To: design office
Subject: hanging welding robot, project start

We run arc-welding cells in customers' works under contract, and our branches build and repair the equipment themselves. Floor-mounted arms stand where the work positioner should be. We need a six-axis welding robot that hangs over the work from its own floor stand. We will build 40 a year.

**Work**
- Payload 6 kg, centred 100 mm ahead of the tool flange and 100 mm off its axis. Reach 1.4 m to the wrist centre.
- With all lines fitted: swing 90° each way from straight ahead, and weld 0.8 m above the floor, out to 0.7 m from the first axis.
- At least 120°/s on the three main axes. Return to a point within 0.1 mm.
- A positioner 1.1 m across stands on the floor, centred under the first axis.

**Site**
- Foot no larger than 1.6 × 1.2 m, anchored to concrete. Parked height below 3.5 m. Mass below 1,500 kg, for the branches' cranes.
- Supply 400 V three-phase. Controller and welding source are bought separately and stand apart.
- Tool face ISO 9409-1-40-4-M6.
- Welding at 300 A, with spatter and dust. No welding current through bearings or earth wires.
- A 15 kg wire spool, 300 mm across, travels with the robot and is changed without tools.
- Emergency stop to category 1. Afterwards one person must be able to free any axis from one place.
- Two-shift running; main joints must be greased without dismantling.

**Making it**
- Works cost aim: €30,000, without controller and source.
- We are steel fabricators with a small machine shop. Our milling table takes pieces up to 1 m, and two fitters assemble each robot. Branches must be able to replace motors and gear units from catalogues.

The designer's answer:

**Holding an arm 1.7 m out**

I start with what hangs. A 6 kg arm with this reach, its wire and its feeder will weigh about 173 kg, or 1.7 kN. For hard stops I take 3.5 times that downward, 6 kN, and 1.5 times sideways, 2.6 kN.

The positioner needs 550 mm of free floor around the first axis. A portal would be stiffer, but its second leg stands where the work is loaded. I choose a single column with a boom. The axis lies 1,695 mm from the column's centre, which leaves 645 mm to the front edge of the foot and 1,415 mm to the upright's face, about the arm's own reach.

A plain L-shaped column would need a 300 mm deep boom over all of those 1,415 mm. If the upright leans forward first, the shallow part is only 870 mm long, and its own deflection falls by (1415/870)³, about four times. So the column is a gooseneck. Each side wall is one piece of 9.5 mm S235, so neither wall has a joint at the bend. Face plates are welded between the walls.

Section shape matters more than strength. The upright is a closed box, 560 × 460 mm. The sideways load twists it with 2.6 kN × 1.695 m = 4.4 kN m. Over 1,750 mm that turns the box by 0.00008 rad, or 0.14 mm at the arm. An open section of the same plate has about one two-thousandth of the torsional stiffness, so a rolled H-beam is out. Bending stress from 6 kN is only some 4 MPa, even where the cable outlet cuts the boom's underside.

The foot is a 25 mm plate, 1,400 × 1,000 mm, with two splayed gussets. The sideways load acts 2.69 m up, which makes 7.0 kN m. If the two rear anchor pairs, 550 mm apart, took it alone, each pulling anchor would see 6.4 kN. With forward tipping added I estimate 10 kN at most, which suits M20. These rear anchors stand 45 mm outside the walls, so that the upright cannot rock on the plate between distant bolts.

The robot needs a flat, level seat, but a 3 m weldment does not fit our milling table, and hiring a large machine 40 times a year eats into the cost aim. I therefore machine nothing on the welded column. A 19 mm pad is welded between the boom's walls. Under it hangs a loose seat plate, 360 × 424 mm, faced to 30 mm on our own mill. Six peel shims level it, and six M12 screws hold it.

**Six joints and what they carry**

Stretched level, the arm loads the shoulder with about 369 N m: 18 kg at 0.3 m, 20 kg at 0.6 m, 8 kg at 0.95 m, 3 kg at 1.25 m and the payload at 1.47 m. A 4.77 N m servo through 141:1 at 80 % gives about 535 N m, and the cycloidal reducer is rated at 600 N m. At 120°/s the motor turns at 2,820 rpm, under its rated 3,000.

The elbow needs about 98 N m, plus some 15 N m for the feeder. A 2.39 N m motor and 126:1 give 240 N m. The swivel has no weight to lift, but about 50 kg m² to turn. Its 460 N m bring that to 120°/s in 0.23 s.

The motor could sit on the swivel axis too, but then every lead would wind round the outside, in the spatter. I use a hollow reducer and set the motor beside it, on a spur pair of 28 and 104 teeth. The leads pass up a tube of 38 mm bore. The price is 0.08 mm of tooth play, which at the wheel's 78 mm radius and through 32.54:1 becomes 0.044 mm at full reach.

At the wrist, the payload's lever about the bend axis is 224 mm, so it needs 13.2 N m, and about 14 with the wrist's own overhang; the drive gives 16.5. Strain wave units keep the wrist small. Forearm roll uses a hollow one, with the wrist leads in its bore. Its bearing sees about 80 N m at rest and three times that at 2 g, against 258 N m allowed, so the controller must limit the wrist to 2 g.

The links are hollow, with bosses in several directions. At 40 sets a year sand-casting patterns pay and dies do not; milling from solid could not make the closed lower arm in one piece. Turret and arm links are A356-T6, and the base is cast iron. The castings need draft, rounded corners and 3 mm of stock on machined faces. The lower arm has 10 mm walls. At its narrowest, 120 mm wide, even the shoulder's full 1,500 N m peak gives only about 20 MPa. A second bearing in an outer cheek supports the shoulder, through a hollow trunnion that also takes the harness.

The main axes end on polyurethane buffers. The swivel's stop is a C45 steel pin, meant to bend in a crash and be replaced.

**Wire, current and leads**

A spool at the elbow would shorten the wire's path but add 15 kg × 0.6 m, 88 N m, to the shoulder. It goes on the turret, in a case held by one knob. The four-roll feeder stays on the elbow, close to the torch.

Trunk cables rise inside the column through openings in its diaphragms, leave under the boom and plug into the robot's base. Welding cable, gas, control conduit and air hang outside in loops. Clamps or glands grip them at each end of a loop, except at the gas valve, which carries its own hose. The feeder stands on an acetal plate and insulating bushes, the torch sits in a phenolic bracket, the spool with its live wire turns on a nylon spindle, and the return runs over an insulated terminal. Welding current therefore has no path through the arm.

A sheet-steel cabinet on the column holds supply, terminals and safety relay. The stop station stands on a post at the foot. While its spring-return key is held, each of six sunk buttons releases one brake.

**Putting it together**

The girder is built on one wall: diaphragms, pad and inner plates first, then the second wall, while the outer side is still open for welding. Outer plates, foot and gussets follow, then paint. The arm is assembled on its own, from turret to wrist. Threads in the foot's edges take a turning fixture, which rolls the arm over and lifts it onto two dowels under the seat. Four M16 screws then hold it.

Reducers 1 to 3 have a grease nipple and a plugged outlet on the far side, so new grease must pass through. Motors sit on spigots with four screws each.

**Against the brief**

- Payload: met at rest by calculation, about 14 of 16.5 N m at the bend axis. At 2 g that triples to 42 N m, above the gear unit's 39 N m peak, so with full payload the controller must keep the wrist under 1.7 g.
- Reach: met, 150 + 600 + 651 = 1,401 mm.
- Low seams: met at the outer limit. The shoulder is 2.24 m up and the torch ends 0.39 m below the wrist, which leaves 0.82 m from the first axis, with the tool flange facing down. With lines fitted the lower arm stays forward of plumb, so in that posture the wrist comes no nearer than 150 + √(651² − 455²) = 616 mm. Further in, the torch must point back toward the axis; access there is to be worked out and tested.
- Swing with lines: met, 110° each way. The bare arm turns 170°; the loops and the column cost the rest.
- Speed: met by gearing, 140, 160 and 170°/s. Shoulder and elbow then run above rated motor speed, so torque there is to be tested.
- Repeatability: to be tested. The spur pair can use 0.044 mm of the 0.1 mm, and I estimate 0.16 mm of movement at the pad per kN. The gear units' own lost motion, from their catalogues, comes on top and must be counted in.
- Positioner: met, 1.29 m across is free.
- Foot: met, 1.4 × 1.0 m. Parked height: met, about 3.1 m on its transport bearers.
- Mass: about 1,250 kg estimated; to be weighed.
- Supply: 400 V three-phase fits, but the 230 V circuits also need a neutral, which the works must confirm. Tool face: met, four M6 on a 40 mm circle and a 50 mm spigot.
- 300 A: not shown for long welds. The torch is rated at 350 A, but the duty cycle of torch, feeder and cables must be checked in their data sheets. Insulation, and the seals against dust, are to be tested. Sleeves against spatter on the outer loops aren't in the model yet.
- Spool: met, no tools; but it hangs 2.3 m up, and with 15 kg in both hands a plain step invites a fall. So each robot is delivered with a bought rolling platform, which stands apart and isn't drawn: a deck 0.9 m up, with locking castors and 1.1 m guard rails, which end 0.16 m below the spool. Beside the positioner, the spool's face is about 0.23 m beyond the rail. The new spool is set on the deck from the floor, so that both hands are free for climbing. The platform is taken out of the arm's swing before welding resumes.
- Stop and release: provided. The relay cuts power 0.5 s after braking starts; to be tested. A freed shoulder or elbow sinks under the arm's weight, so it still needs a prop or a pulsed release.
- Greasing: met. Gear life in two shifts is to be tested.
- Milling table: met; the longest milled piece, the lower arm, is 0.8 m.
- Two fitters: not shown; lifts and hours per robot are to be planned.
- Catalogue parts: met for all six motors and gear units, but motors 1 to 3 must be ordered with an oil seal.
- Cost: not costed; parts and hours have to be priced against the €30,000. The unmachined column, small seat plate, sand castings and catalogue drives serve it.

One more weak spot: the torch would touch the forearm beyond about 120° of wrist bend. The controller stops the bend at 110°, and at 114° two ears on the wrist's motor adaptor meet polyurethane buffers at the root of the fork. The ears are bevelled at the back, so that they add little to the wrist where it passes the boom. They press 33 mm from the forearm's middle, so the 6° left let a buffer yield by 3.4 mm. Whether that is enough in a crash at full speed is to be tested.

design.py (build123d, millimetres) builds the pieces and their assembly, and ends with product, the parts list, where each made piece names the folder of its shop programs. Its other words: bodies: what moves as one, the first standing still; joins: how the copies of a body hold; joints: a tree, each at 0 in the pose drawn; couples: gears, screws, belts and cables; cables: drawn only; order: each copy with the way it comes from, and how far; show: about six seconds of the product at work; stands: false if it is held, hung or bolted down; mounted: what a wall, door or bench holds; yearly: how many are made in a year; spec: the ratings, loads, sizes and flows of such a product; drives: what moves each axis; tools: tool points with their payload. Part 1 of 6:

FILE: design.py
"""Six-axis arc welding robot, 6 kg and 1.4 m, hanging under a gooseneck column."""
import math
from collections import namedtuple
from functools import cache

from build123d import *


# ---------------------------------------------------------------- shop standards
PITCH = {3: 0.5, 4: 0.7, 5: 0.8, 6: 1, 8: 1.25, 10: 1.5, 12: 1.75, 16: 2, 20: 2.5}
TAP_DRILL = {3: 2.5, 4: 3.3, 5: 4.2, 6: 5, 8: 6.8, 10: 8.5, 12: 10.2, 16: 14, 20: 17.5}
CLEAR = {3: 3.4, 4: 4.5, 5: 5.5, 6: 6.6, 8: 9, 10: 11, 12: 13.5, 16: 18}
HEAD = {3: (5.5, 2.5), 4: (7, 3), 5: (8.5, 4), 6: (10, 5), 8: (13, 6), 10: (16, 8), 12: (18, 10), 16: (24, 14)}  # ISO 4762 head, key
SPOT = {3: 6, 4: 8, 5: 10, 6: 11, 8: 15, 10: 18, 12: 20, 16: 33}  # counterbores and spot faces
WASHER = {5: (10, 5.3, 1), 8: (16, 8.4, 1.6), 10: (20, 10.5, 2), 12: (24, 13, 2.5)}  # ISO 7089: outside, bore, thickness
SUNK_HEAD = 2.24  # ISO 10642: a countersunk head, in diameters
RUN_OUT = 3  # pitches drilled below a blind thread
DRILL_POINT = 0.3  # in diameters
LEAD_IN = 0.5
EDGE_BREAK, SHEET_BREAK = 0.5, 0.3  # on cut edges that a hand meets: of plates and milled faces, and of thin sheet
SEAL_LEAD_IN = (1, 30)  # width and angle of the lead-in where an O-ring slides into its bore
SLIP = 0.04  # comes off a metal spigot
FLOAT = 0.02  # a support bearing's outer ring slides in its seat, G6
PRESS = 0.03  # the hole for a pressed pin is reamed this much under
PIN_PLAY = 0.03  # and the hole that slides onto it this much over
FACE_CORD, FACE_SEAT = 1.5, (3.8, 1.15)  # an O-ring round a spigot: its seat is so much wider, and so deep
O_CORD, O_GROOVE, O_Z = 3, (4, 2.35), -8  # the reducers' O-rings: cord, groove, and where it lies on a case
GAUGE_D, GAUGE_DEPTH, MARK_D, MARK_DEPTH = 8, 8, 2, 1.5  # axes 1 to 3 are mastered with a gauge pin, axes 4 to 6 by drilled marks
SMALL_PIN_D, SMALL_PIN_L = 5, 16  # the dowels that clock forearm, torch bracket and torch
DRAFT, CROWN, BLEND = 2, 4, 4
DRAIN_D = 6.6  # drains, which also take the fixture's screws
STOCK = 3  # on cast faces that are machined
Plug = namedtuple("Plug", "m pitch length")  # DIN 906
PLUG_SPARE = 3  # thread tapped beyond a plug

# ---------------------------------------------------------------- welding lines and their holders
CABLE_D, CONTROL_D, GAS_D, AIR_D, AIR_LINE_D, LINER_D, TORCH_CABLE_D = 30, 24, 10, 18, 9, 10, 26
# Split clamps: the span of their two M6 screws, and the place and diameter of each line across them
Cleat = namedtuple("Cleat", "span ways")
BOOM_CLEAT, TURRET_CLEAT = Cleat(46, [(0, CABLE_D)]), Cleat(60, [(-7, CABLE_D), (17, GAS_D)])
ARM_CLEAT = Cleat(88, [(-24, CONTROL_D), (7, CABLE_D), (31, GAS_D)])
FEEDER_CLEAT = Cleat(102, [(-28, CABLE_D), (-5, GAS_D), (16, CONTROL_D), (38, AIR_LINE_D)])
HOSE_CLAMP_W, HOSE_CLAMP_H, HOSE_CLAMP_END = 30, 42, 8
HOSE_GLAND_M, HOSE_GLAND_L, HOSE_GLAND_THREAD, HOSE_GLAND_NUT = 32, 30, 16, (38, 5)
BINDING_AT, BINDING_LEAN, BINDING_L, BINDING_T, BINDING_WAYS = (-1175, -98, 2490), 8, 170, 1, [(9, CONTROL_D), (-12.5, AIR_D)]  # ties conduit and air hose together under the boom

# ---------------------------------------------------------------- column
BEARER_W, BEARER_H = 70, 70
PLATE_L, PLATE_W, PLATE_T, PLATE_R, PLATE_X = 1400, 1000, 25.4, 8, -350
BEARER_X = PLATE_L / 2 - BEARER_W / 2
ANCHOR_D = 22  # for M20 anchors
ANCHOR_RIM_Y, ANCHOR_WALL_Y = 465, 275  # the rear four stand close to the upright's walls, so that it cannot rock on the plate
ANCHORS = [(x, side * y) for xs, y in (((-660, -220), ANCHOR_RIM_Y), ((220, 660), ANCHOR_WALL_Y)) for x in xs for side in (-1, 1)]
JACK_M, JACK_L, JACKS = 16, 60, [(x, y) for x in (-610, 610) for y in (460, -460)]  # levelling threads; the first has its screw
JACK_PAD_AT, JACK_PAD = (-610, -360), (50, 5)  # the pad that goes under the levelling screw travels screwed to the plate
# The welding return runs from the source to the work clamp over a terminal on an insulator, and so never meets the earthed column
RETURN_AT, RETURN_M, RETURN_INSULATOR, RETURN_STUD = (260, 400), 12, (50, 50), 16
RETURN_D, RETURN_LUG_T, RETURN_LUG_L, RETURN_TURNS, WORK_CLAMP_AT = 16, 4, 62, (80, 130), (-740, 625)
FOOT_Z = BEARER_H + PLATE_T
WALL_T = 9.53
COLUMN_L, COLUMN_W = 560, 460
INNER_W = COLUMN_W - 2 * WALL_T
BEND_Z, BOOM_Z, TOP_Z = 1845, 2765, 3065
KNEE_IN_X, KNEE_OUT_X, TIP_TOP_X, TIP_X = -825, -655, -1720, -1880
TIP_H, AXIS1_X = 30, -1695
# Nothing is machined on the weldment: the robot hangs from a milled seat plate, which is shimmed flat under a pad between the walls
SEAT_Z, SEAT_L, SEAT_W, SEAT_T = BOOM_Z - 4, 360, 424, 30
SEAT_STOCK, SEAT_BAND, SEAT_HOLDS = 31.75, 356, [(x, y) for x in (-72, 72) for y in (-195, 195)]  # a band is faced between the fixture's screws
SEAT_M, SEAT_SINK, SEAT_SCREWS = 12, 13, [(x, y) for x in (-145, 0, 145) for y in (-192, 192)]
SHIM = (37, 13, 2)  # outside, bore, and thickness before it is peeled to suit
PAD_Z, PAD_T, PAD_L, PAD_END_X, PAD_NOTCH = SEAT_Z + SEAT_T + SHIM[2], 19.05, 370, -1500, (24, 12)
GIRDER = [(COLUMN_L / 2, FOOT_Z), (COLUMN_L / 2, BEND_Z), (KNEE_OUT_X, TOP_Z), (TIP_TOP_X, TOP_Z), (TIP_X, BOOM_Z + TIP_H), (TIP_X, BOOM_Z),
          (PAD_END_X, BOOM_Z), (KNEE_IN_X, BOOM_Z), (-COLUMN_L / 2, BEND_Z), (-COLUMN_L / 2, FOOT_Z)]
REAR, BACK, TOP, TIP, UNDER, THROAT, FRONT = 0, 1, 2, 3, 6, 7, 8  # the girder's sides that carry a face plate
DIAPHRAGM_Z, RIB_X = (700, 1810), -1700
DUCT, SNIPE = (180, 300, 80), 20  # cable way and corners of the diaphragms
GUSSET_L, GUSSET_H, GUSSET_TOE, GUSSET_T, GUSSET_SPLAY = 670, 325, 30, 12.7, 18
BAR_W, BAR_WALL, BAR_L, BAR_AT = 31.75, 3, 690, (-420, 2585)
BAR_EYE_Y = BAR_L - 50
EYE_M, EYE_BOSS_D, EYE_BOSS_L = 20, 40, 30
EYE_TIP = (32, 160)  # along and across its face plate
EYE_BACK = (250, -140)  # behind the centre of mass, which lies under the line between the eyes
EYE_BOSS = ([(50, -EYE_BOSS_L, -WALL_T), (EYE_BOSS_D - 0.4, -WALL_T, 0)], [])
VALVE_AT, VALVE_SCREWS = (125, 30), [(-45, 0), (45, 0)]
OUTLET_X, OUTLET = -1040, (190, 190, 40)  # cable outlet under the boom
STRAP_X, STRAP_Y, STRAP_SPAN, STRAP_W, STRAP_T, STRAP_GAP = -1170, -45, 270, 30, 4.76, 42
STRAP_SCREWS = [(-STRAP_SPAN / 2, 0), (STRAP_SPAN / 2, 0)]
STRAP_TAB, STRAP_GLANDS = ((-100, -5), (0, 90)), [(-30, 65), (-76, 65)]  # under the outlet, for the control conduit and the air hose
BOOM_CLAMP_AT = (-1640, 20)  # on the top plate
GAS_HOLE_AT, GAS_HOLE_D = (55, -110), 44  # in the tip cap
HOSE_SLOT_AT, HOSE_SLOT = (-1350, 60), (150, 60, 25)  # in the top plate
SERVICE_AT, SERVICE_D = (0, 330), 130  # in the far wall
SERVICE_WAYS = [((-12, -28), 20), ((14, -28), 20), ((0, 42), 12), ((0, 10), CABLE_D), ((36, 10), GAS_D), ((-38, 10), AIR_D)]  # trunks, source's control, welding lines
SIGHT_HOLE, SIGHT_D = (-1582, 2805), 12

# ---------------------------------------------------------------- junction cabinet
CAB_X, CAB_Z, CAB_W, CAB_H, CAB_D = 35, 1420, 600, 800, 200
CAB_T, CAB_R, CAB_LIP, DOOR_D, DOOR_GAP = 1.52, 2, 25, 18, 2
SHELL_H = CAB_H - 2 * CAB_T
CAB_SCREWS = [(x, y) for x in (-245, 195) for y in (-340, 340)]
CAB_PORT, CAB_PORT_D = (-40, 250), 120  # into the column
PORT_WAYS = [(-30, CONTROL_D), (-8, 5), (8, 12), (26, 9)]  # across the entry plate: control conduit, gas valve, welding source, brakes
PANEL_W, PANEL_H, PANEL_T, PANEL_GAP, PANEL_STUD = 540, 740, 2.28, 20, 14
PANEL_Z = CAB_T + WASHER[8][2] + PANEL_GAP + PANEL_T
RAIL_AT, RAIL_SPAN, RAIL_W = [(-20, -40), (-20, -200)], 400, 56
SUPPLY_AT, RELAY_AT, BREAKER_AT, GEAR_SPAN, BREAKER_SPAN = (150, 110), (-170, 110), (150, 270), 140, 160
CLINCH_HOLE = 5.4  # for the self-clinching nuts M4
COLUMN_EARTH, SHELL_EARTH, DOOR_EARTH = (30, -330), (258, 50), (235, -120)  # earth studs; the shell's stands on its floor
EARTH_WINDOW, EARTH_WINDOW_D = (30, -305), 100  # round the column's stud; a bead of mastic seals its rim to the wall
SEAL_W, SEAL_FOOT, SEAL_CARRIER, SEAL_LEG = 8, 3, 0.8, 14  # foam on the door's edge, squeezed to the door's gap
GLAND_AT, GLAND_D = [(-130, 100), (-30, 100), (100, 100), (200, 100)], 40
LOCK_AT, LOCK_D, LOCK_HOLE = [(-232, -290), (-232, 290)], 22, 22.4
HINGE_Y, HINGE_D, HINGE_L, HINGE_BACK = (-290, 290), 12, 60, 5
HINGE_PIN_D, HINGE_CLIP = 7, (12, 6, 0.7)  # the pin runs through and carries a retaining washer, so that the door cannot be lifted off
SIDE_UNIT_Y, SIDE_UNIT_Z, SIDE_SCREW, SIDE_PORT_D = (255, 0), 100, 40, 32  # main switch and socket outlet
POST_W, POST_WALL, POST_L, POST_LEAN, POST_AT = 38.1, 2, 850, 15, (-575, 220)
POST_FOOT, POST_T, POST_HEAD, POST_HEAD_Y = 110, 6.35, (140, 220), -60
POST_SCREWS, STATION_PORT = [(x, y) for x in (-42, 42) for y in (-42, 42)], (0, -30)
STATION_SCREWS = [(x, y) for x in (-32, 32) for y in (-88, 88)]
BUTTONS, BUTTON_HOLE = [(x, y) for x in (-29, 29) for y in (14, 38, 62)], 12  # one for each brake, beside the key switch
BUTTON_H, BUTTON_SINK = 4, 2  # the caps lie below the lid's face, where only a fingertip reaches them

# ---------------------------------------------------------------- arm: links and pose
SHOULDER_X, SHOULDER_Z, ARM_L, ELBOW_OFFSET, FOREARM_L, WRIST_L = 150, 450, 600, 120, 640, 100  # beyond the shoulder
POSE = (90, 114, -84, 0, -25, -150)
RANGES = ((-170, 170), (-85, 155), (-90, 80), (-210, 210), (-110, 110), (-2700, 2700))  # from the arm plumb and the forearm square to it

# Reducers: flange, its screws, spigot, body below the seat, output face and its screws, input shaft
Reducer = namedtuple("Reducer", "od ft pcd n m body depth outz outd opcd on om start shaft bore ind inz ipcd inn im")
RV1 = Reducer(222, 22, 206, 12, 8, 188, 28, 52, 160, 125, 8, 12, 0, 76, 48, 76, 33, 63, 6, 5)
RV2 = Reducer(183, 20, 168, 12, 8, 150, 24, 46, 130, 100, 12, 10, 0, 32, 19, 32, 44, 0, 0, 6)
RV3 = Reducer(133, 18, 123, 12, 5, 113, 22, 40, 94, 72, 8, 8, 0, 32, 19, 32, 44, 0, 0, 6)
ROLL_REDUCER_OD = 115  # flange diameter
ROLL_REDUCER_FT = 9  # flange thickness
ROLL_REDUCER_PCD = 102  # flange bolt circle
ROLL_REDUCER_N = 12  # flange screws
ROLL_REDUCER_HOLE = 4.5  # flange screw holes
ROLL_REDUCER_BODY = 90  # body diameter below and above the flange, h7 below
ROLL_REDUCER_DEPTH = 27.5  # body below the seat
ROLL_REDUCER_OUTZ = 21  # output face above the seat
ROLL_REDUCER_L = 55.5  # length of the hollow shaft, which is the length over all
ROLL_REDUCER_BORE = 29  # free bore for cables
ROLL_REDUCER_SHAFT = 35  # shaft diameter at the output
ROLL_REDUCER_OUTD = 76  # output face diameter
ROLL_REDUCER_OPCD = 57  # output bolt circle
ROLL_REDUCER_ON = 12  # output threads
ROLL_REDUCER_OM = 4  # output thread
ROLL_REDUCER_IND = 42  # input end diameter, h7
ROLL_REDUCER_IPCD = 35.5  # input bolt circle
ROLL_REDUCER_IM = 3  # input threads, six, for a pulley or rotor
SW4 = Reducer(ROLL_REDUCER_OD, ROLL_REDUCER_FT, ROLL_REDUCER_PCD, ROLL_REDUCER_N, 4, ROLL_REDUCER_BODY, ROLL_REDUCER_DEPTH, ROLL_REDUCER_OUTZ, ROLL_REDUCER_OUTD,
              ROLL_REDUCER_OPCD, ROLL_REDUCER_ON, ROLL_REDUCER_OM, 0, ROLL_REDUCER_SHAFT, ROLL_REDUCER_BORE, ROLL_REDUCER_IND, ROLL_REDUCER_L - ROLL_REDUCER_OUTZ - 1,
              ROLL_REDUCER_IPCD, 6, ROLL_REDUCER_IM)
SW56 = Reducer(76, 6, 68, 8, 3, 60, 8, 20, 50, 40, 8, 3, 22.5, 26, 8, 26, 10, 18, 4, 3)
CASE_THREAD = {RV1: 21, RV2: 22, RV3: 14, SW4: 13}  # in the castings: the screws hold on more than two diameters
RV_GAP, WRIST_GAP = 57, 18  # from a reducer's seat to its motor's face
PILOT, SMALL_PILOT = 3, 2

# Servo motors: frame, flange, spigot, screws, shaft with its end thread, lengths of stator, brake and encoder, socket
Motor = namedtuple("Motor", "frame ft spigot pcd m shaft reach end stator brake encoder socket")
BIG_MOTOR = Motor(100, 10, 95, 115, 8, 19, 40, 6, 120, 45, 40, 23)
ELBOW_MOTOR = Motor(80, 8, 70, 90, 5, 19, 40, 6, 88, 36, 26, 23)
ROLL_MOTOR = Motor(60, 6, 50, 70, 4, 11, 22, 4, 58, 34, 24, 12)
BEND_MOTOR = Motor(60, 6, 50, 70, 4, 8, 14, 3, 36, 24, 18, 12)
FLANGE_MOTOR = Motor(40, 6, 30, 46, 4, 8, 22, 3, 56, 26, 18, 12)  # with a flying lead
SPIGOT_H, KEY_W, KEY_H = 3, 6, 2.5
MOTOR_SEAL = (19, 35, 7)  # motors 1 to 3 come with a shaft seal in the flange, which keeps the reducer's grease from the brake
MOTOR_SEAL_Z = SPIGOT_H - MOTOR_SEAL[2]
OUTPUT_RINGS = {RV1: 90, RV2: 70, RV3: 48}  # O-rings on the output faces, inside the bolt circles
LEAD_D, HARNESS_D = 13, 18  # the leads of motors 1 and 2, and the bundle for motors 3 to 6

# ---------------------------------------------------------------- robot base
FOOT_W, FOOT_T, FOOT_R, FOOT_BOLT = 350, 25, 30, 145
FOOT_BOLTS = [(x, y) for x in (-FOOT_BOLT, FOOT_BOLT) for y in (-FOOT_BOLT, FOOT_BOLT)]
FOOT_PINS, PIN_D, PIN_DEPTH = [(105, -155), (-105, 155)], 12, 16
FOOT_SLOT, FOOT_LEAD_IN = 3, (1, 30)  # the first dowel finds a round hole, the second a slot that points at it
LIFT_M, LIFT_DEPTH, LIFT_THREADS = 12, 20, [(-75, 0), (75, 0)]  # in both side edges of the foot, for the fixture that turns the arm over and lifts it
BASE_H, BASE_R0, BASE_R1, BASE_WALL = 143, 168, 158, 12
SWIVEL_Z = 150  # seat of reducer 1 and underside of the turret
DECK_Z, DECK_UNDER, DECK_HOLE = SWIVEL_Z - RV1.outz, 84, 52
TUBE1_SEAL, TUBE1_SEAL_DEPTH = (45, 62, 8), 8.5  # shaft seal DIN 3760 in the deck, on the swivel tube
NOSE_X, NOSE_W, NOSE_H, NOSE_OPEN = -270, 246, 108, (204, 16, 94)  # connector housing: width, floor and roof of its mouth
NOSE_SCREWS = [(y, z) for y in (-111, 111) for z in (20, 88)]
SOCKET_PLATE_W, SOCKET_PLATE_Z, SOCKET_PLATE_T = 238, (3, 105), 4.76
SOCKET_AT, SOCKET_CUT, SOCKET_SCREWS = [(-60, 40), (60, 40)], (65, 35), [(x, y) for x in (-41.5, 41.5) for y in (-16, 16)]  # EN 175301-801, size 10B
DECK_DRAINS = [(x, y) for x in (-88, 88) for y in (-88, 88)]
# Grease enters reducers 1 to 3 by a nipple on the motor's side and leaves, with the air, by a plugged way from the output's side
BASE_PLUG, BASE_WAY_TURN, BASE_WAY_Z, BASE_RIB = Plug(16, 1.5, 10), 67.5, 83, (26, 70)  # the way runs in a rib of this width and height under the deck
BASE_PORT_R, BASE_PORT_D = 36, 5  # between the tube's seal and the output flange
BATTERY_AT = (0, 40)
BOARD_L, BOARD_W, BOARD_T, BOARD_Z, BOARD_GAP = 190, 28, 1.6, 78, 10
BOARD_SCREWS = [(-68, 0), (0, 0), (68, 0)]
BOARD_PLUG_X, CELL_PLUG_AT, BUTTON_PLUG_AT = 84, (24, -6), (0, 10)
CLEAT_GAP, CLEAT_T, CLEAT_SCREWS = 70, 12, [(-19, 40), (19, 40)]  # grips the harness behind its sockets
STOP_R, STOP_Z, STOP_LUG_W, STOP_LUG_REACH = 180, 96, 76, 34
# The pin bears the drive's peak torque. A crash at full speed bends it at 14 kN, which loads the lug to about 100 MPa; it is a slip fit, held by a cross screw, and is renewed
STOP_PIN_D, STOP_PIN_L, STOP_PIN_DEPTH = 20, 100, 54
STOP_PIN = ([(STOP_PIN_D - SLIP, 0, STOP_PIN_L)], [])
KEEPER_M, KEEPER_R, KEEPER_Z = 6, 25, 24  # the cross screw's seat from the pin's axis, and its height on the pin, where the socket is unloaded
STOP_SLEEVE_D, STOP_SLEEVE_L = 28, 20
GUARD_X, GUARD_Y, GUARD_T, GUARD_R = (-212, 35), (-238, 112), 9.53, 168
GUARD_SCREWS = [(-196, y) for y in (-95, 0, 95)]
GUARD_SEAT_X, GUARD_SEAT_Y, GUARD_Z = (-211, -181), (-110, 110), 111

# ---------------------------------------------------------------- turret
TURRET_R, TURRET_TOP, MOTOR1_Z = 164, 233, 226
TURRET_LOW, TURRET_LEAN = SWIVEL_Z - 5.5, 3.7  # underside as cast, and its draft over 200
CHAMBER_D, CHAMBER_TOP = 180, 205
POCKET_R, POCKET_TOP, POCKET_RIB = (117, 152), 208, 14
TURRET_DRAINS = [(110, -78), (-110, -78), (78, 110), (20, 134)]
GEAR_MODULE, PINION_TEETH, WHEEL_TEETH, BACKLASH = 1.5, 28, 104, 0.04
GEAR_CENTRES, MOTOR1_ANGLE = GEAR_MODULE * (PINION_TEETH + WHEEL_TEETH) / 2, 130
MOTOR1_AT = (GEAR_CENTRES * math.cos(math.radians(MOTOR1_ANGLE)), GEAR_CENTRES * math.sin(math.radians(MOTOR1_ANGLE)))
MOTOR_PAD_R, PINION_BORE_D, PINION_FLOOR = 8, 52, 179
SWIVEL_RELIEF = 1.5  # behind reducer 1, so that its seat runs out into the pinion's room
WHEEL_W, PINION_W, PINION_L, PINION_HUB, PINION_SET = 14, 16, 40, 34, 10
WHEEL = ([(GEAR_MODULE * (WHEEL_TEETH + 2), -PILOT, WHEEL_W - PILOT)], [(RV1.ind, -PILOT, 0), (RV1.bore, 0, WHEEL_W - PILOT)])
PINION = ([(PINION_HUB, 0, PINION_L - PINION_W), (GEAR_MODULE * (PINION_TEETH + 2), PINION_L - PINION_W, PINION_L)], [(BIG_MOTOR.shaft, 0, PINION_L)])
TUBE1_D, TUBE1_COLLAR_Z, TUBE1_COLLAR_T, TUBE1_PCD = TUBE1_SEAL[0], 210, 5, 58
TUBE1_END = DECK_UNDER + 2 - TUBE1_COLLAR_Z
SWIVEL_TUBE = ([(TUBE1_D - SLIP, TUBE1_END, -TUBE1_COLLAR_T), (68, -TUBE1_COLLAR_T, 0), (TUBE1_D - SLIP, 0, 18)], [(38, TUBE1_END, 18)])
SHOULDER_Y, SHOULDER_R, WEB_Y = -10, 101, (-40, 5)  # seat of reducer 2; faces of the web
WEB = [(-159, 190), (-159, 240), (-45, 335), (0, 470), (150, 520), (243, 440), (212, 300), (159, 235), (159, 190)]
WINDOW = [(-44, 205), (-44, 275), (60, 345), (125, 300), (100, 205)]
SHOULDER_SINK_D, SHOULDER_ROOM_D, SHOULDER_ROOM, SHAFT_HOLE_D = 186, 120, 33, 44
CHEEK_Y, CHEEK_T, CHEEK_R, CHEEK_FOOT_X, CHEEK_FOOT_Z = -158, 24, 92, (-60, 100), (156, 226)
CHEEK_SCREWS = [(x, z) for x in (-38, 20, 78) for z in (173, 207)]
CHEEK_PIN, CHEEK_SLOT = (49, 190), 1  # the bearing centres the cheek, and one dowel in a slot that points at it clocks it
CHEEK_PORT, CHEEK_PORT_D, CHEEK_LIP_D = (35, 275), 56, 70
CHEEK_BEARING = (50, 80, 16)  # 6010
CHEEK_SEAT, CHEEK_FLOAT = 20.5, 0.5  # the bearing stands free of the lip, so that only the reducer locates the arm
CONDUIT_PCD, CONDUIT_R, CONDUIT_TURN = 100, 55, 240
HOSE_BRACKET = [(-220, 212), (-70, 160), (-66, 228), (4, 228), (4, 268), (-220, 268)]  # on the cheek
HOSE_BRACKET_SCREWS, TURRET_CLAMP_AT, CONTROL_GLAND_AT = [(-40, 242), (-12, 254)], (-90, 212), (-192, 240)
SPOOL_AT, SPOOL_R, SPOOL_W, SPOOL_PCD = (-85, 380), 170, 130, 70
LUG_Y, LUG_X, LUG_Z, BRACKET_T = 182, (-125, -45), (153, 214), 9.53
LUG_SCREWS = [(x, z) for x in (-108, -62) for z in (168, 198)]
AIR_GLAND_AT, AIR_EAR = (-280, 172), 25  # in an ear of the spool bracket
DOG_X, DOG_W, DOG_T, DOG_Z, DOG_SCREWS_Z = -162, 25.4, 25.4, (126, 208), (168, 194)
DOG_SLOT, DOG_PAD_W, DOG_PAD_TOP, GAUGE1_Z = 10, 72, 222, 134  # the dog lies in a milled slot, whose flanks take the blow
# Stops of axes 2 and 3: a lug on the lower arm has a buffer on each flank, which meets a cast anvil just past each end of the range
Stop = namedtuple("Stop", "r length lug buffer")
STOP2, STOP3 = Stop(131, 44, 26, 30), Stop(-100, 36, 24, 14)
OVERRUN, ANVIL_T, ANVIL_TIP, STOP_LUG_TIP = 2, 24, 3, -14
BUFFER_Z, BUFFER_H, BUFFER_GRIP, BUFFER_SCREWS = -5.5, 16, 3, [(-10, 0), (10, 0)]
GAUGE2_R = 85
DRUM_SHOULDER, DRUM_TOP_R, GREASE_R = 8, (80, 60), (84, 64)  # the drums of shoulder and elbow taper toward their motors
GREASE_OFFSET = 29  # the grease way meets a reducer's room this far behind its seat

# ---------------------------------------------------------------- lower arm: x along it, z outward from the reducers' faces
ARM_Y = SHOULDER_Y - RV2.outz
ARM_T, ARM_MID, ARM_WALL, ARM_FULL = 80, 42, 10, 4.5
ARM_CORE_FULL = 5.5  # the core is squarer than the skin, which keeps the wall even round the corners
ARM_HUBS = (105, 80)
ARM_ROWS = [(10, 96, 9, 74), (60, 91, 8, 75), (120, 81, 7, 76), (210, 68, 6, 76), (340, 60, 8, 74), (470, 64, 7, 75), (550, 70, 8, 75), (596, 72, 9, 74)]  # x, half width, faces
ARM_FLOORS, ARM_PORTS, ARM_RIM = (20, 15), (124, 92), 16
ARM_CAP_PCD, ARM_CAP_M, ARM_CAP_N = (139, 105), (6, 5), 6
ARM_STOPS, ARM_RIB_Z = [(STOP2.r, STOP2), (ARM_L + STOP3.r, STOP3)], 22  # a rib across the hollow backs each lug
HUB_BOSS_D, HUB_BOSS_R, HUB_BOSS_Z, HUB_BOSS_TURN, HUB_BOSS_M = 48, 111, 23, 204, 12  # a spare anchor for hoses, closed by a plug that bears on a milled face
ARM_DRAINS = [(x, y) for x in (190, 430) for y in (-20, 20)]
# A well in each reducer's face, inside its O-ring, drains by a way between two output screws through a rib on the hub
ARM_PLUG, ARM_WAY_TURNS, ARM_WAY_Z, ARM_WELLS, ARM_WELL_DEPTH = Plug(10, 1, 8), (255, 292.5), 9.5, (56, 34), 10
ARM_RIB_W, ARM_RIB_PROUD, ARM_RIB_LOW, ARM_RIB_HIGH = 24, 2, -1, 50
ARM_CLAMP_X, ARM_PAD = 300, (40, 106)
CAP_T = 8
TRUNNION_SEAT = -(CHEEK_Y - CHEEK_SEAT + CHEEK_FLOAT + CHEEK_BEARING[2] - ARM_Y) - ARM_T
TRUNNION = ([(ARM_PORTS[0] - 1.5 * SLIP, -5, 0), (154, 0, CAP_T), (57, CAP_T, TRUNNION_SEAT), (CHEEK_BEARING[0] + 0.01, TRUNNION_SEAT, TRUNNION_SEAT + 18)],
            [(38, -5, TRUNNION_SEAT + 18)])
ELBOW_CAP = ([(ARM_PORTS[1] - SLIP, -4, 0), (119, 0, CAP_T)], [(44, -4, CAP_T)])

# ---------------------------------------------------------------- elbow housing
ELBOW_Y, ELBOW_R = ARM_Y + RV3.outz, 78
ROLL_X, BARREL_X, BARREL_R, BARREL_FRONT_R, BARREL_BORE = 80, -60, 51, 61, 80
ELBOW_WEB = [(-60, -45), (-130, -12), (-130, 64), (-52, 64), (-52, 100), (60, 100), (60, 52), (137, 48), (133, -6), (60, -45)]
ELBOW_ROOM_D = 92
BELT_PITCH, BELT_W, PULLEY_FACE, PULLEY_RIM = 3, 9, 10.3, 1.2  # HTD 3M
Drive = namedtuple("Drive", "big small belt centres")
ROLL_DRIVE, BEND_DRIVE = Drive(60, 48, 115, 91.32), Drive(36, 24, 120, 134.88)
ROLL_MOTOR_X, ROLL_PLATE_T = 17, 7
LOBE_X, LOBE_W, LOBE_Y, LOBE_ROOM, LOBE_PORT_D = (ROLL_MOTOR_X + ROLL_PLATE_T, 58), 96, 138, (31, 50, 62), 54
ROLL_PLATE, ROLL_PLATE_SCREWS, SLOT_PLAY = (68, 90), [(x, y) for x in (-18, 18) for y in (-38, 38)], 6
LOBE_STEP = ROLL_PLATE[0] / 2 + SLOT_PLAY / 2 + 1
BELT_WINDOW_D, BELT_WINDOW_SEAT = 44, 54  # the belt is guided onto its pulley and its tension is checked through it
FEEDER_Z, FEEDER_PAD = 183, (-35, 62, 34)
# The carrier takes the feeder on feet at its four corners, the clamp for its lines behind it, and the torch cable's guide ahead
CARRIER_T, CARRIER_SCREWS = 9.53, [(x, y) for x in (-18, 42) for y in (-22, 22)]
CARRIER = [(-125, -16), (-35, -34), (62, -34), (140, -24), (140, 50), (398, 104), (398, 140), (140, 122), (-35, 122), (-125, 108)]
FEEDER_CLAMP_AT, GUIDE_AT, GUIDE_M, GUIDE_RING = (-105, 46), (380, 120), 10, (76, 56)
FEEDER_FEET, FEEDER_SCREWS = ((-10, 134), (-24, 120)), [(x, y) for x in (6, 118) for y in (-11, 107)]
# Plate and bushes keep the welding current out of the arm. The screws are tightened to 4 N m, which puts 20 MPa on the bushes and 10 on the plate
INSULATOR_T, INSULATOR_BUSH, FEEDER_WASHER = 3, (10, 22, 4), (18, 6.4, 1.6)  # bush: shank, collar and its thickness; washer: ISO 7093
ELBOW_COVER_L, ELBOW_COVER_PCD, COVER_WALL = 70, 91, 3
JUNCTION_D, JUNCTION_W, JUNCTION_H = 32, 44, 30

# ---------------------------------------------------------------- forearm and wrist
HUB_X, HUB_D, HUB_T, HUB_PCD, HUB_N, HUB_SPIGOT = ROLL_X + SW4.outz, 116, 16, 103, 8, 70
TUBE4_D = 26
HUB_PILOT_D, HUB_PILOT = SW4.shaft + 5, 0.9  # centres the hub in the recess of reducer 4's output
FOREARM_HUB = ([(HUB_PILOT_D - SLIP, -HUB_PILOT, 0), (HUB_D, 0, HUB_T), (HUB_SPIGOT - SLIP, HUB_T, HUB_T + 4)], [(SW4.shaft + 1.5, -HUB_PILOT, 2), (TUBE4_D, 2, HUB_T + 4)])
HUB_SINK, HUB_PIN = 9.5, (0, HUB_PCD / 2)
TUBE4_COLLAR_T, TUBE4_PCD = 3, 35
ROLL_TUBE = ([(TUBE4_D - 2, -96, -20), (TUBE4_D - 0.1, -20, 0), (44, 0, TUBE4_COLLAR_T)], [(20, -96, TUBE4_COLLAR_T)])
ROOT_X, ROOT_T, ROOT_R, ROOT_NECK_R, ROOT_GROOVE = HUB_X + HUB_T, 14, 58, 45.5, 10
FOREARM_ROWS = [(128, 43, 43), (200, 41, 41), (290, 40, 40), (360, 42, 44), (420, 47, 51), (480, 49, 54)]  # x, half height, half width
FOREARM_WALL = 7
FORK_X, FORK_R, FORK_Y, FORK_GAP, FORK_ROOT_X = 475, 53, 58, 40, 554
FORK_SEAT_Y, FORK_SINK_D = 50, 78
BEND_Y = FORK_SEAT_Y + SW56.ft  # seat plane of reducer 5
BEND_MOTOR_X = FOREARM_L - BEND_DRIVE.centres
BAY_W, BAY_H = 68, 68
BEND_PLATE, BEND_PLATE_T, BEND_PLATE_SCREWS = (100, 64), 5, [(x, y) for x in (-41, 41) for y in (-22, 22)]
COVER_R, COVER_CUP_R, COVER_H, COVER_FLANGE, COVER_SCREW_R = 50, 40.5, 27, 4, 45
GASKET_T, GASKET_SET = 1, 0.8  # as cut, and as squeezed
COVER_SCREWS = [(FORK_X - COVER_SCREW_R, 0), (FOREARM_L + COVER_SCREW_R, 0)] + [(x, y * COVER_SCREW_R) for x in (FORK_X, 545, 620) for y in (-1, 1)]
WRIST_BODY_R, WRIST_BORE, WRIST_TAIL_X, WRIST_BOSS_R = 35, 56, -58, 34
FLANGE_SEAT_X = WRIST_L - 16 - SW56.outz
WRIST_FRONT_X = FLANGE_SEAT_X - WRIST_GAP
WRIST_OUT_Y, WRIST_SPOT_Y, WRIST_IDLE_Y, WRIST_PORT_D, WRIST_TRUNNION_PCD = BEND_Y - SW56.outz, 28, -37, 46.5, 53
WRIST_CAP_PCD, WRIST_BEARING = 63, (25, 37, 7)  # 6805
WRIST_TRUNNION = ([(WRIST_PORT_D - SLIP, -4, 0), (59, 0, 5), (28, 5, 9), (WRIST_BEARING[0] + 0.01, 9, 17)], [(18, -4, 17)])  # its bore passes motor 6's plug
BEARING_CAP = ([(SW56.body - SLIP, -4, 0), (SW56.od, 0, 6)], [(WRIST_BEARING[1] + FLOAT, -4, 3.3), (33, 3.3, 6)])  # its lip stands 0.3 free of the bearing
WRIST_MOUTH_D, WRIST_MOUTH_L = 55, 8  # cored small and bored for the cap's spigot
WRIST_CAP = ([(WRIST_MOUTH_D - SLIP, -2, 0), (70, 0, 3)], [])
COUPLING_AT, COUPLING_D, COUPLING_Z, CLIP_SCREW, CLIP_T = (547, 26), 15, 9, (547, 11), 2  # motor 6's lead is plugged in under the cover
ADAPTOR = ([(SW56.body - SLIP, -PILOT, 0), (SW56.od, 0, WRIST_GAP)], [(55, -PILOT, 0), (FLANGE_MOTOR.spigot, 0, 9), (SW56.body, 9, WRIST_GAP)])
# Axis 5 ends where an ear on the adaptor lies flat on a buffer at the fork's root, before the torch meets the forearm; its back is bevelled to keep off the boom
BEND_STOP, BEND_BUFFER_Z, BEND_EAR_W, BEND_EAR_ROOT = math.radians(RANGES[4][1] + 4), 33, 30, 32
BEND_EAR = [(BEND_EAR_ROOT, 0), *(((FOREARM_L - FORK_ROOT_X - STOP3.buffer + x * math.cos(BEND_STOP)) / math.sin(BEND_STOP), x - WRIST_FRONT_X)
                                  for x in (WRIST_FRONT_X + WRIST_GAP / 2, FLANGE_SEAT_X)), (BEND_EAR_ROOT, WRIST_GAP)]
TOOL_PCD, TOOL_T, TOOL_SINK = 40, 16, 10  # ISO 9409-1-40-4-M6: spigot 50 h7, recess 25 H7, pin 6 H7
TOOL_RECESS, SENSOR_SLOT = 25, 1  # the recess centres the sensor, and the dowel clocks it in a slot that points at the axis
TOOL_PIN_D, TOOL_PIN_L = 6, 24  # lies shut in between reducer and sensor
TOOL_FLANGE = ([(58, -SMALL_PILOT, 10), (50 - 0.02, 10, TOOL_T)], [(SW56.outd, -SMALL_PILOT, 0), (12, 0, 10), (TOOL_RECESS, 10, TOOL_T)])
SENSOR_L, SENSOR_D, SENSOR_GRIP, SENSOR_SPIGOT, SENSOR_PIN = 56, 66, 12, 20, (10, 24)
CLAMP_T, CLAMP_W, CLAMP_EAR, CLAMP_SLIT, CLAMP_SCREW = 24, 56, 42, 2, 30
CLAMP_OFFSET = 110  # the torch's cable passes outside the forearm's covers
TORCH_D, TORCH_BACK, TORCH_BODY, TORCH_NECK, TORCH_BEND, TORCH_END = 36, 16, 70, 60, 35, 100
TORCH_COLLAR_D, TORCH_KEY_R = 56, 24  # a slot in the collar takes the bracket's dowel


# ================================================================ features
UP, DOWN = (Align.CENTER, Align.CENTER, Align.MIN), (Align.CENTER, Align.CENTER, Align.MAX)
PX, NX, PY, NY, PZ, NZ = (1, 0, 0), (-1, 0, 0), (0, 1, 0), (0, -1, 0), (0, 0, 1), (0, 0, -1)
CUT, FLIP = Mode.SUBTRACT, Rot(180, 0, 0)


def facing(origin, out, along=PX):
    """A place on a face whose normal is out."""
    return Plane(origin, x_dir=along, z_dir=out).location


def ring(pcd, count, start=0):
    return [(pcd / 2 * math.cos(math.radians(start + 360 * k / count)), pcd / 2 * math.sin(math.radians(start + 360 * k / count))) for k in range(count)]


def places(face, points, z=0):
    return [face * Pos(x, y, z) for x, y in points]


def disc(d, z0, z1, mode=Mode.ADD):
    with Locations((0, 0, z0)):
        Cylinder(d / 2, z1 - z0, align=UP, mode=mode)


def block(xs, ys, zs, mode=Mode.ADD):
    with Locations((xs[0], ys[0], zs[0])):
        Box(xs[1] - xs[0], ys[1] - ys[0], zs[1] - zs[0], align=Align.MIN, mode=mode)


def drilled(face, points, d, depth, above=0):
    with Locations(*places(face, points)):
        disc(d, -depth, above, CUT)


def tapped(face, points, m, depth):
    """Blind threads, each with its drilled run-out."""
    with Locations(*places(face, points)):
        disc(m, -depth, 0, CUT)
        disc(TAP_DRILL[m], -depth - RUN_OUT * PITCH[m], -depth, CUT)


def seat(face, d, depth, lead=(LEAD_IN, 45)):
    """A locating bore with its lead-in."""
    with Locations(face):
        disc(d, -depth, 0, CUT)
        Cone(d / 2, d / 2 + lead[0], lead[0] / math.tan(math.radians(lead[1])), align=DOWN, mode=CUT)


def countersunk(face, points, m):
    with Locations(*places(face, points)):
        Cone(m / 2, SUNK_HEAD * m / 2, (SUNK_HEAD - 1) * m / 2, align=DOWN, mode=CUT)


def grease_way(face, plug, depth):
    """Drilled to its depth, and tapped at the mouth for its taper plug."""
    drilled(face, [(0, 0)], plug.m, plug.length + PLUG_SPARE, 1)
    core = plug.m - plug.pitch
    drilled(face, [(0, 0)], core, depth)
    with Locations(face * Pos(Z=-depth)):
        Cone(0, core / 2, DRILL_POINT * core, align=DOWN, mode=CUT)


def cleat_screws(cleat):
    return [(-cleat.span / 2, 0), (cleat.span / 2, 0)]


def cleat_threads(cleat, at):
    """The screws of a clamp that stands at this point with its lines along x."""
    return [(at[0], at[1] + across) for across, _ in cleat_screws(cleat)]


def ring_groove(face, inside):
    """For an O-ring between two faces."""
    extrude(face * (circle(inside / 2 + O_GROOVE[0]) - circle(inside / 2)), -O_GROOVE[1], mode=CUT)


def zero_mark(face):
    drilled(face, [(0, 0)], MARK_D, MARK_DEPTH, 1)


def rims(part, axis=Axis.Z):
    """The outer edges of a piece's two end faces along the axis."""
    levels = part.faces().filter_by(axis).group_by(axis)
    return ShapeList(edge for face in levels[0] + levels[-1] for edge in face.outer_wire().edges())


def sealed_seat(face, d, depth):
    """A locating bore with an O-ring's seat at its mouth."""
    drilled(face, [(0, 0)], d + FACE_SEAT[0], FACE_SEAT[1])
    seat(face * Pos(Z=-FACE_SEAT[1]), d, depth - FACE_SEAT[1])


def stepped(steps, bore=False):
    """The (radius, z) corners of a row of (diameter, from, to) steps, with a lead-in on each edge that stands out."""
    way, corners = 1 if bore else -1, []
    for k, (d, z0, z1) in enumerate(steps):
        low, high = (not 0 <= n < len(steps) or (steps[n][0] - d) * way > 2 * LEAD_IN for n in (k - 1, k + 1))
        lead = min(LEAD_IN, (z1 - z0) / 3)
        corners += [(d / 2 + way * lead, z0), (d / 2, z0 + lead)] if low else [(d / 2, z0)]
        corners += [(d / 2, z1 - lead), (d / 2 + way * lead, z1)] if high else [(d / 2, z1)]
    return corners


def spun(corners):
    with BuildSketch(Plane.XZ) as half:
        Polygon(*corners, align=None)
    revolve(half.sketch, Axis.Z)


def turned(outside, inside):
    spun(stepped(outside) + (stepped(inside, True)[::-1] if inside else [(0, outside[-1][2]), (0, outside[0][1])]))


def rounded_outline(corners, radius):
    clockwise = sum(a[0] * b[1] - a[1] * b[0] for a, b in zip(corners, corners[1:] + corners[:1])) < 0
    with BuildSketch() as outline:
        Polygon(*(corners[::-1] if clockwise else corners), align=None)
        fillet(outline.vertices(), radius)
    return outline.sketch.face()


def rectangle(xs, ys, radius):
    return rounded_outline([(xs[0], ys[0]), (xs[1], ys[0]), (xs[1], ys[1]), (xs[0], ys[1])], radius)


def circle(radius, at=(0, 0)):
    return Face(Wire.make_circle(radius, Plane((*at, 0))))


def stadium(x0, x1, radius):
    with BuildSketch() as outline:
        with Locations(((x0 + x1) / 2, 0)):
            SlotCenterToCenter(x1 - x0, 2 * radius)
    return outline.sketch.face()


def drafted(outline, below, above, edge=0, draft=DRAFT):
    """A cast body that is widest at the parting, z = 0, with rounded edges; with a negative draft, a window."""
    halves = []
    for height in (above, -below):
        if height:
            half = Solid.extrude_taper(outline, (0, 0, abs(height)), draft)
            half = half.fillet(edge, half.faces().sort_by(Axis.Z)[-1].edges()) if edge else half
            halves.append(half if height > 0 else half.mirror(Plane.XY))
    return halves[0].fuse(*halves[1:]) if halves[1:] else halves[0]


def cast_round(corners, edge, crown=0):
    """A body of revolution about z through (radius, z) corners, all rounded; crowned ends give draft where the axis lies in the parting."""
    rise = math.tan(math.radians(crown))
    with BuildPart() as body:
        with BuildSketch(Plane.XZ) as half:
            Polygon((0, corners[0][1] - rise * corners[0][0]), *corners, (0, corners[-1][1] + rise * corners[-1][0]), align=None)
            fillet(half.vertices().filter_by(lambda v: v.X > 1), edge)
        revolve(axis=Axis.Z)
    return body.part


def inside_corners(body):
    """The edges along which a casting's faces meet in a hollow corner."""
    neighbours, corners = {}, ShapeList()
    for face in body.faces():
        for edge in face.edges():
            neighbours.setdefault(edge, []).append(face)
    for edge, faces in neighbours.items():
        middle = edge.position_at(0.5)
        one, other = faces[0].normal_at(middle), faces[-1].normal_at(middle)
        if one.get_angle(other) > 20 and body.is_inside(middle + 0.3 * (one - other).normalized()):
            corners.append(edge)
    return corners


def section(x, half, low, mid, high, full):
    """A link's outline across x: a superellipse (2 is an ellipse, 5 nearly square) that leans in from the parting at mid by the draft."""
    edges = []
    for rise, way in ((high - mid, 1), (low - mid, -1)):
        lean = math.tan(math.radians(DRAFT)) * abs(rise)
        points = []
        for k in range(17):
            c, s = math.cos(k * math.pi / 16), math.sin(k * math.pi / 16) * (k % 16 > 0)
            reach = (abs(c) ** full + s ** full) ** (-1 / full)
            points.append(Vector(x, (half - lean * s * reach) * c * reach, mid + rise * s * reach))
        ways = [Vector(0, -lean, rise).normalized(), Vector(0, -lean, -rise).normalized()]
        edges.append(Edge.make_spline(points, ways))
    return Wire(edges)


def involute_outline(teeth):
    """Spur teeth of 20 degrees, a tooth on the x axis; the blank gives the tips."""
    pitch = GEAR_MODULE * teeth / 2
    base, tip, root = pitch * math.cos(math.radians(20)), pitch + GEAR_MODULE + 0.2, pitch - 1.25 * GEAR_MODULE
    unroll = lambda r: math.tan(math.acos(min(base / r, 1))) - math.acos(min(base / r, 1))
    half = lambda r: (math.pi * GEAR_MODULE / 2 - BACKLASH) / (2 * pitch) + unroll(pitch) - unroll(r)
    spot = lambda r, a: (r * math.cos(a), r * math.sin(a))
    foot = max(base, root + 0.1)
    edges = []
    for k in range(teeth):
        a, b = 2 * math.pi * k / teeth, 2 * math.pi * (k + 1) / teeth
        gap = [spot(foot, a + half(foot)), spot(root, a + half(foot)), spot(root, b - half(foot)), spot(foot, b - half(foot))]
        edges += [Edge.make_three_point_arc(*[spot(r, a - half(r)) for r in (foot, pitch, tip)]), Edge.make_line(spot(tip, a - half(tip)), spot(tip, a + half(tip))),
                  Edge.make_three_point_arc(*[spot(r, a + half(r)) for r in (tip, pitch, foot)]), *(Edge.make_line(p, q) for p, q in zip(gap, gap[1:]))]
    return Face(Wire(edges))


SIDEWAYS = Plane.XZ.location  # sketches in x and z, pulled along y: above is -y


# ================================================================ column
def face_plate(side):
    """Place and length of the plate on one side of the girder: x along it, z outward; plates meet corner to corner, leaving a vee for the weld."""
    heading = lambda k: math.atan2(GIRDER[k + 1][1] - GIRDER[k][1], GIRDER[k + 1][0] - GIRDER[k][0])
    set_back = lambda k: WALL_T * max(math.tan((heading(k) - heading(k - 1)) % (2 * math.pi) / 2), 0) if k in (BACK, TOP, TIP) else 0
    a = heading(side)
    on_pad = lambda: (WALL_T * abs(math.cos(a)) + PAD_Z + PAD_T - BOOM_Z - TIP_H) / abs(math.sin(a))
    start, end = set_back(side), on_pad() if side == TIP else set_back(side + 1)
    origin = (GIRDER[side][0] + start * math.cos(a), 0, GIRDER[side][1] + start * math.sin(a))
    return facing(origin, (math.sin(a), 0, -math.cos(a)), (math.cos(a), 0, math.sin(a))), math.dist(GIRDER[side], GIRDER[side + 1]) - start - end


def on_face(side, x, y):
    """Where a point of the column's plan lies on a level face plate."""
    spot = (face_plate(side)[0].inverse() * Pos(x, y, GIRDER[side][1])).position
    return spot.X, spot.Y


STRAP_HOLES = [on_face(UNDER, STRAP_X, STRAP_Y + y) for y, _ in STRAP_SCREWS]
BOOM_CLAMP_HOLES = [on_face(TOP, *at) for at in cleat_threads(BOOM_CLEAT, BOOM_CLAMP_AT)]
VALVE_HOLES = [(VALVE_AT[0] + x, VALVE_AT[1] + y) for x, y in VALVE_SCREWS]
WALL_SCREWS = [(CAB_X + x, CAB_Z + y) for x, y in CAB_SCREWS]
POST_THREADS = [(POST_AT[0] - PLATE_X + x, POST_AT[1] + y) for x, y in POST_SCREWS]
KNEE_ANGLE = math.degrees(math.atan2(TOP_Z - BOOM_Z, KNEE_OUT_X - KNEE_IN_X))
KNEE_FOOT = WALL_T * math.sin(math.radians(KNEE_ANGLE))  # it stands on the edges of boom plate and throat plate, and reaches the top plate
KNEE_L = (TOP_Z - BOOM_Z - WALL_T * (1 + math.cos(math.radians(KNEE_ANGLE)) / 2)) / math.sin(math.radians(KNEE_ANGLE)) - KNEE_FOOT

def make_bearer():
    with BuildPart() as bearer:
        Box(BEARER_W, PLATE_W, BEARER_H)
    return bearer.part


def make_base_plate():
    with BuildPart() as plate:
        with BuildSketch():
            RectangleRounded(PLATE_L, PLATE_W, PLATE_R)
        extrude(amount=PLATE_T)
        drilled(Pos(Z=PLATE_T), ANCHORS, ANCHOR_D, PLATE_T)
        drilled(Pos(Z=PLATE_T), JACKS + [JACK_PAD_AT], JACK_M, PLATE_T)
        drilled(Pos(Z=PLATE_T), [RETURN_AT], RETURN_M, PLATE_T)
        drilled(Pos(Z=PLATE_T), POST_THREADS, 8, PLATE_T)
        chamfer(plate.faces().filter_by(Axis.Z).edges(), EDGE_BREAK)
    return plate.part


def side_wall(outside):
    """The edges of its outer face, which lies at this height, are broken; the inner ones lie in the seams."""
    with BuildSketch() as outline:
        Polygon(*GIRDER, align=None)
    wall = extrude(outline.sketch, WALL_T, dir=PZ)
    chamfer(wall.edges().filter_by_position(Axis.Z, outside - 1, outside + 1), EDGE_BREAK)


def make_far_wall():
    with BuildPart() as wall:
        side_wall(0)
        drilled(Pos(Z=WALL_T), [SERVICE_AT], SERVICE_D, WALL_T)
    return wall.part


def make_near_wall():
    with BuildPart() as wall:
        side_wall(WALL_T)
        drilled(Pos(Z=WALL_T), WALL_SCREWS, 8, WALL_T)
        drilled(Pos(CAB_X, CAB_Z, WALL_T), [CAB_PORT], CAB_PORT_D, WALL_T)
        drilled(Pos(Z=WALL_T), [SIGHT_HOLE], SIGHT_D, WALL_T)  # vents the welded box
    return wall.part


def girder_plate(side):
    block((0, face_plate(side)[1]), (-INNER_W / 2, INNER_W / 2), (-WALL_T, 0))


def make_upright_plate():
    with BuildPart() as plate:
        girder_plate(FRONT)
    return plate.part


def make_rear_plate():
    with BuildPart() as plate:
        girder_plate(REAR)
    return plate.part


def make_throat_plate():
    with BuildPart() as plate:
        girder_plate(THROAT)
    return plate.part


def make_back_plate():
    with BuildPart() as plate:
        girder_plate(BACK)
        drilled(Pos(), [EYE_BACK], EYE_BOSS_D, WALL_T)
    return plate.part


def make_top_plate():
    with BuildPart() as plate:
        girder_plate(TOP)
        with BuildSketch():
            with Locations(on_face(TOP, *HOSE_SLOT_AT)):
                RectangleRounded(*HOSE_SLOT)
        extrude(amount=-WALL_T, mode=CUT)
        drilled(Pos(), BOOM_CLAMP_HOLES, 6, WALL_T)
    return plate.part


def make_tip_cap():
    with BuildPart() as plate:
        girder_plate(TIP)
        drilled(Pos(), [EYE_TIP], EYE_BOSS_D, WALL_T)
        drilled(Pos(), [GAS_HOLE_AT], GAS_HOLE_D, WALL_T)
        drilled(Pos(), VALVE_HOLES, 6, WALL_T)
    return plate.part


def make_boom_plate():
    with BuildPart() as plate:
        girder_plate(UNDER)
        with BuildSketch():
            with Locations(on_face(UNDER, OUTLET_X, STRAP_Y)):
                RectangleRounded(*OUTLET)
        extrude(amount=-WALL_T, mode=CUT)
        drilled(Pos(), STRAP_HOLES, 8, WALL_T)
    return plate.part


def bulkhead(length):
    """A plate across the girder, with a cable way and corners sniped to clear the long seams."""
    with BuildSketch() as outline:
        Rectangle(length, INNER_W)
        chamfer(outline.vertices(), SNIPE)
        RectangleRounded(*DUCT, mode=CUT)
    extrude(outline.sketch, WALL_T)


def make_diaphragm():
    with BuildPart() as plate:
        bulkhead(COLUMN_L - 2 * WALL_T)
    return plate.part


def make_knee_diaphragm():
    with BuildPart() as plate:
        bulkhead(KNEE_L)
    return plate.part


RIB_H, REAR_RIB_H = TOP_Z - WALL_T - PAD_Z - PAD_T, TOP_Z - BOOM_Z - 2 * WALL_T


def make_boom_rib():
    with BuildPart() as plate:
        bulkhead(RIB_H)
    return plate.part


def make_rear_rib():  # closes the step from the boom plate to the pad
    with BuildPart() as plate:
        bulkhead(REAR_RIB_H)
    return plate.part


def make_robot_pad():
    with BuildPart() as pad:
        with BuildSketch():
            with Locations((PAD_END_X - AXIS1_X, 0)):
                Rectangle(PAD_L, INNER_W, align=(Align.MAX, Align.CENTER))
            with Locations((SIGHT_HOLE[0] - AXIS1_X, -INNER_W / 2)):  # keeps the near wall's vent open
                RectangleRounded(PAD_NOTCH[0], 2 * PAD_NOTCH[1], 6, mode=CUT)
        extrude(amount=PAD_T)
        chamfer(pad.edges().filter_by(Axis.Y).group_by(Axis.X)[0], EDGE_BREAK)  # its free end, at the boom's tip
        drilled(Pos(Z=PAD_T), SEAT_SCREWS, SEAT_M, PAD_T)
    return pad.part


def seat_outline():
    return Pos(Z=-SEAT_T) * rectangle((-SEAT_L / 2, SEAT_L / 2), (-SEAT_W / 2, SEAT_W / 2), 12)


def make_seat_plate():  # its screws lie outside the robot's foot
    with BuildPart() as plate:
        extrude(seat_outline(), SEAT_STOCK)
        chamfer(rims(plate.part), EDGE_BREAK)
        block((-SEAT_L / 2, SEAT_L / 2), (-SEAT_BAND / 2, SEAT_BAND / 2), (0, SEAT_STOCK), CUT)
        chamfer(plate.edges().filter_by(Axis.Y).filter_by_position(Axis.Z, -EDGE_BREAK, EDGE_BREAK), EDGE_BREAK)
        drilled(Pos(), SEAT_HOLDS, DRAIN_D, SEAT_T, SEAT_STOCK)
        drilled(Pos(), SEAT_SCREWS, CLEAR[SEAT_M], SEAT_T)
        drilled(Pos(), SEAT_SCREWS, SPOT[SEAT_M], SEAT_SINK, SEAT_STOCK)
        drilled(Pos(), FOOT_BOLTS, 16, SEAT_T)
        drilled(Pos(), FOOT_PINS, PIN_D - PRESS, PIN_DEPTH)
    return plate.part


def make_gusset():
    with BuildPart() as gusset:
        with BuildSketch():
            Polygon((0, 0), (GUSSET_L, 0), (GUSSET_L, GUSSET_TOE), (0, GUSSET_H), align=None)
        extrude(amount=GUSSET_T)
        chamfer(rims(gusset.part), EDGE_BREAK)
    return gusset.part


def square_tube(width, wall, length, start=0):
    with BuildSketch(Plane.XY.offset(start)) as outline:
        RectangleRounded(width, width, 2 * wall)
        RectangleRounded(width - 2 * wall, width - 2 * wall, wall, mode=CUT)
    extrude(outline.sketch, length - start)


def make_hose_bar():
    with BuildPart() as bar:
        square_tube(BAR_W, BAR_WALL, BAR_L)
        drilled(facing((BAR_W / 2, 0, BAR_EYE_Y), PX, PY), [(0, 0)], CLEAR[8], BAR_W)
    return bar.part


def make_eye_boss():
    with BuildPart() as boss:
        turned(*EYE_BOSS)
        disc(EYE_M, -EYE_BOSS_L, 0, CUT)
    return boss.part


def make_cable_strap():
    with BuildPart() as strap:
        with BuildSketch():
            SlotCenterToCenter(STRAP_SPAN, STRAP_W)
            add(rectangle(*STRAP_TAB, 12))
        extrude(amount=STRAP_T)
        drilled(Pos(Z=STRAP_T), STRAP_SCREWS, CLEAR[8], STRAP_T)
        drilled(Pos(Z=STRAP_T), STRAP_GLANDS, HOSE_GLAND_M + 0.5, STRAP_T)
    return strap.part


def make_post_foot():
    with BuildPart() as foot:
        with BuildSketch():
            RectangleRounded(POST_FOOT, POST_FOOT, 6)
        extrude(amount=POST_T)
        drilled(Pos(Z=POST_T), POST_SCREWS, CLEAR[8], POST_T)
    return foot.part
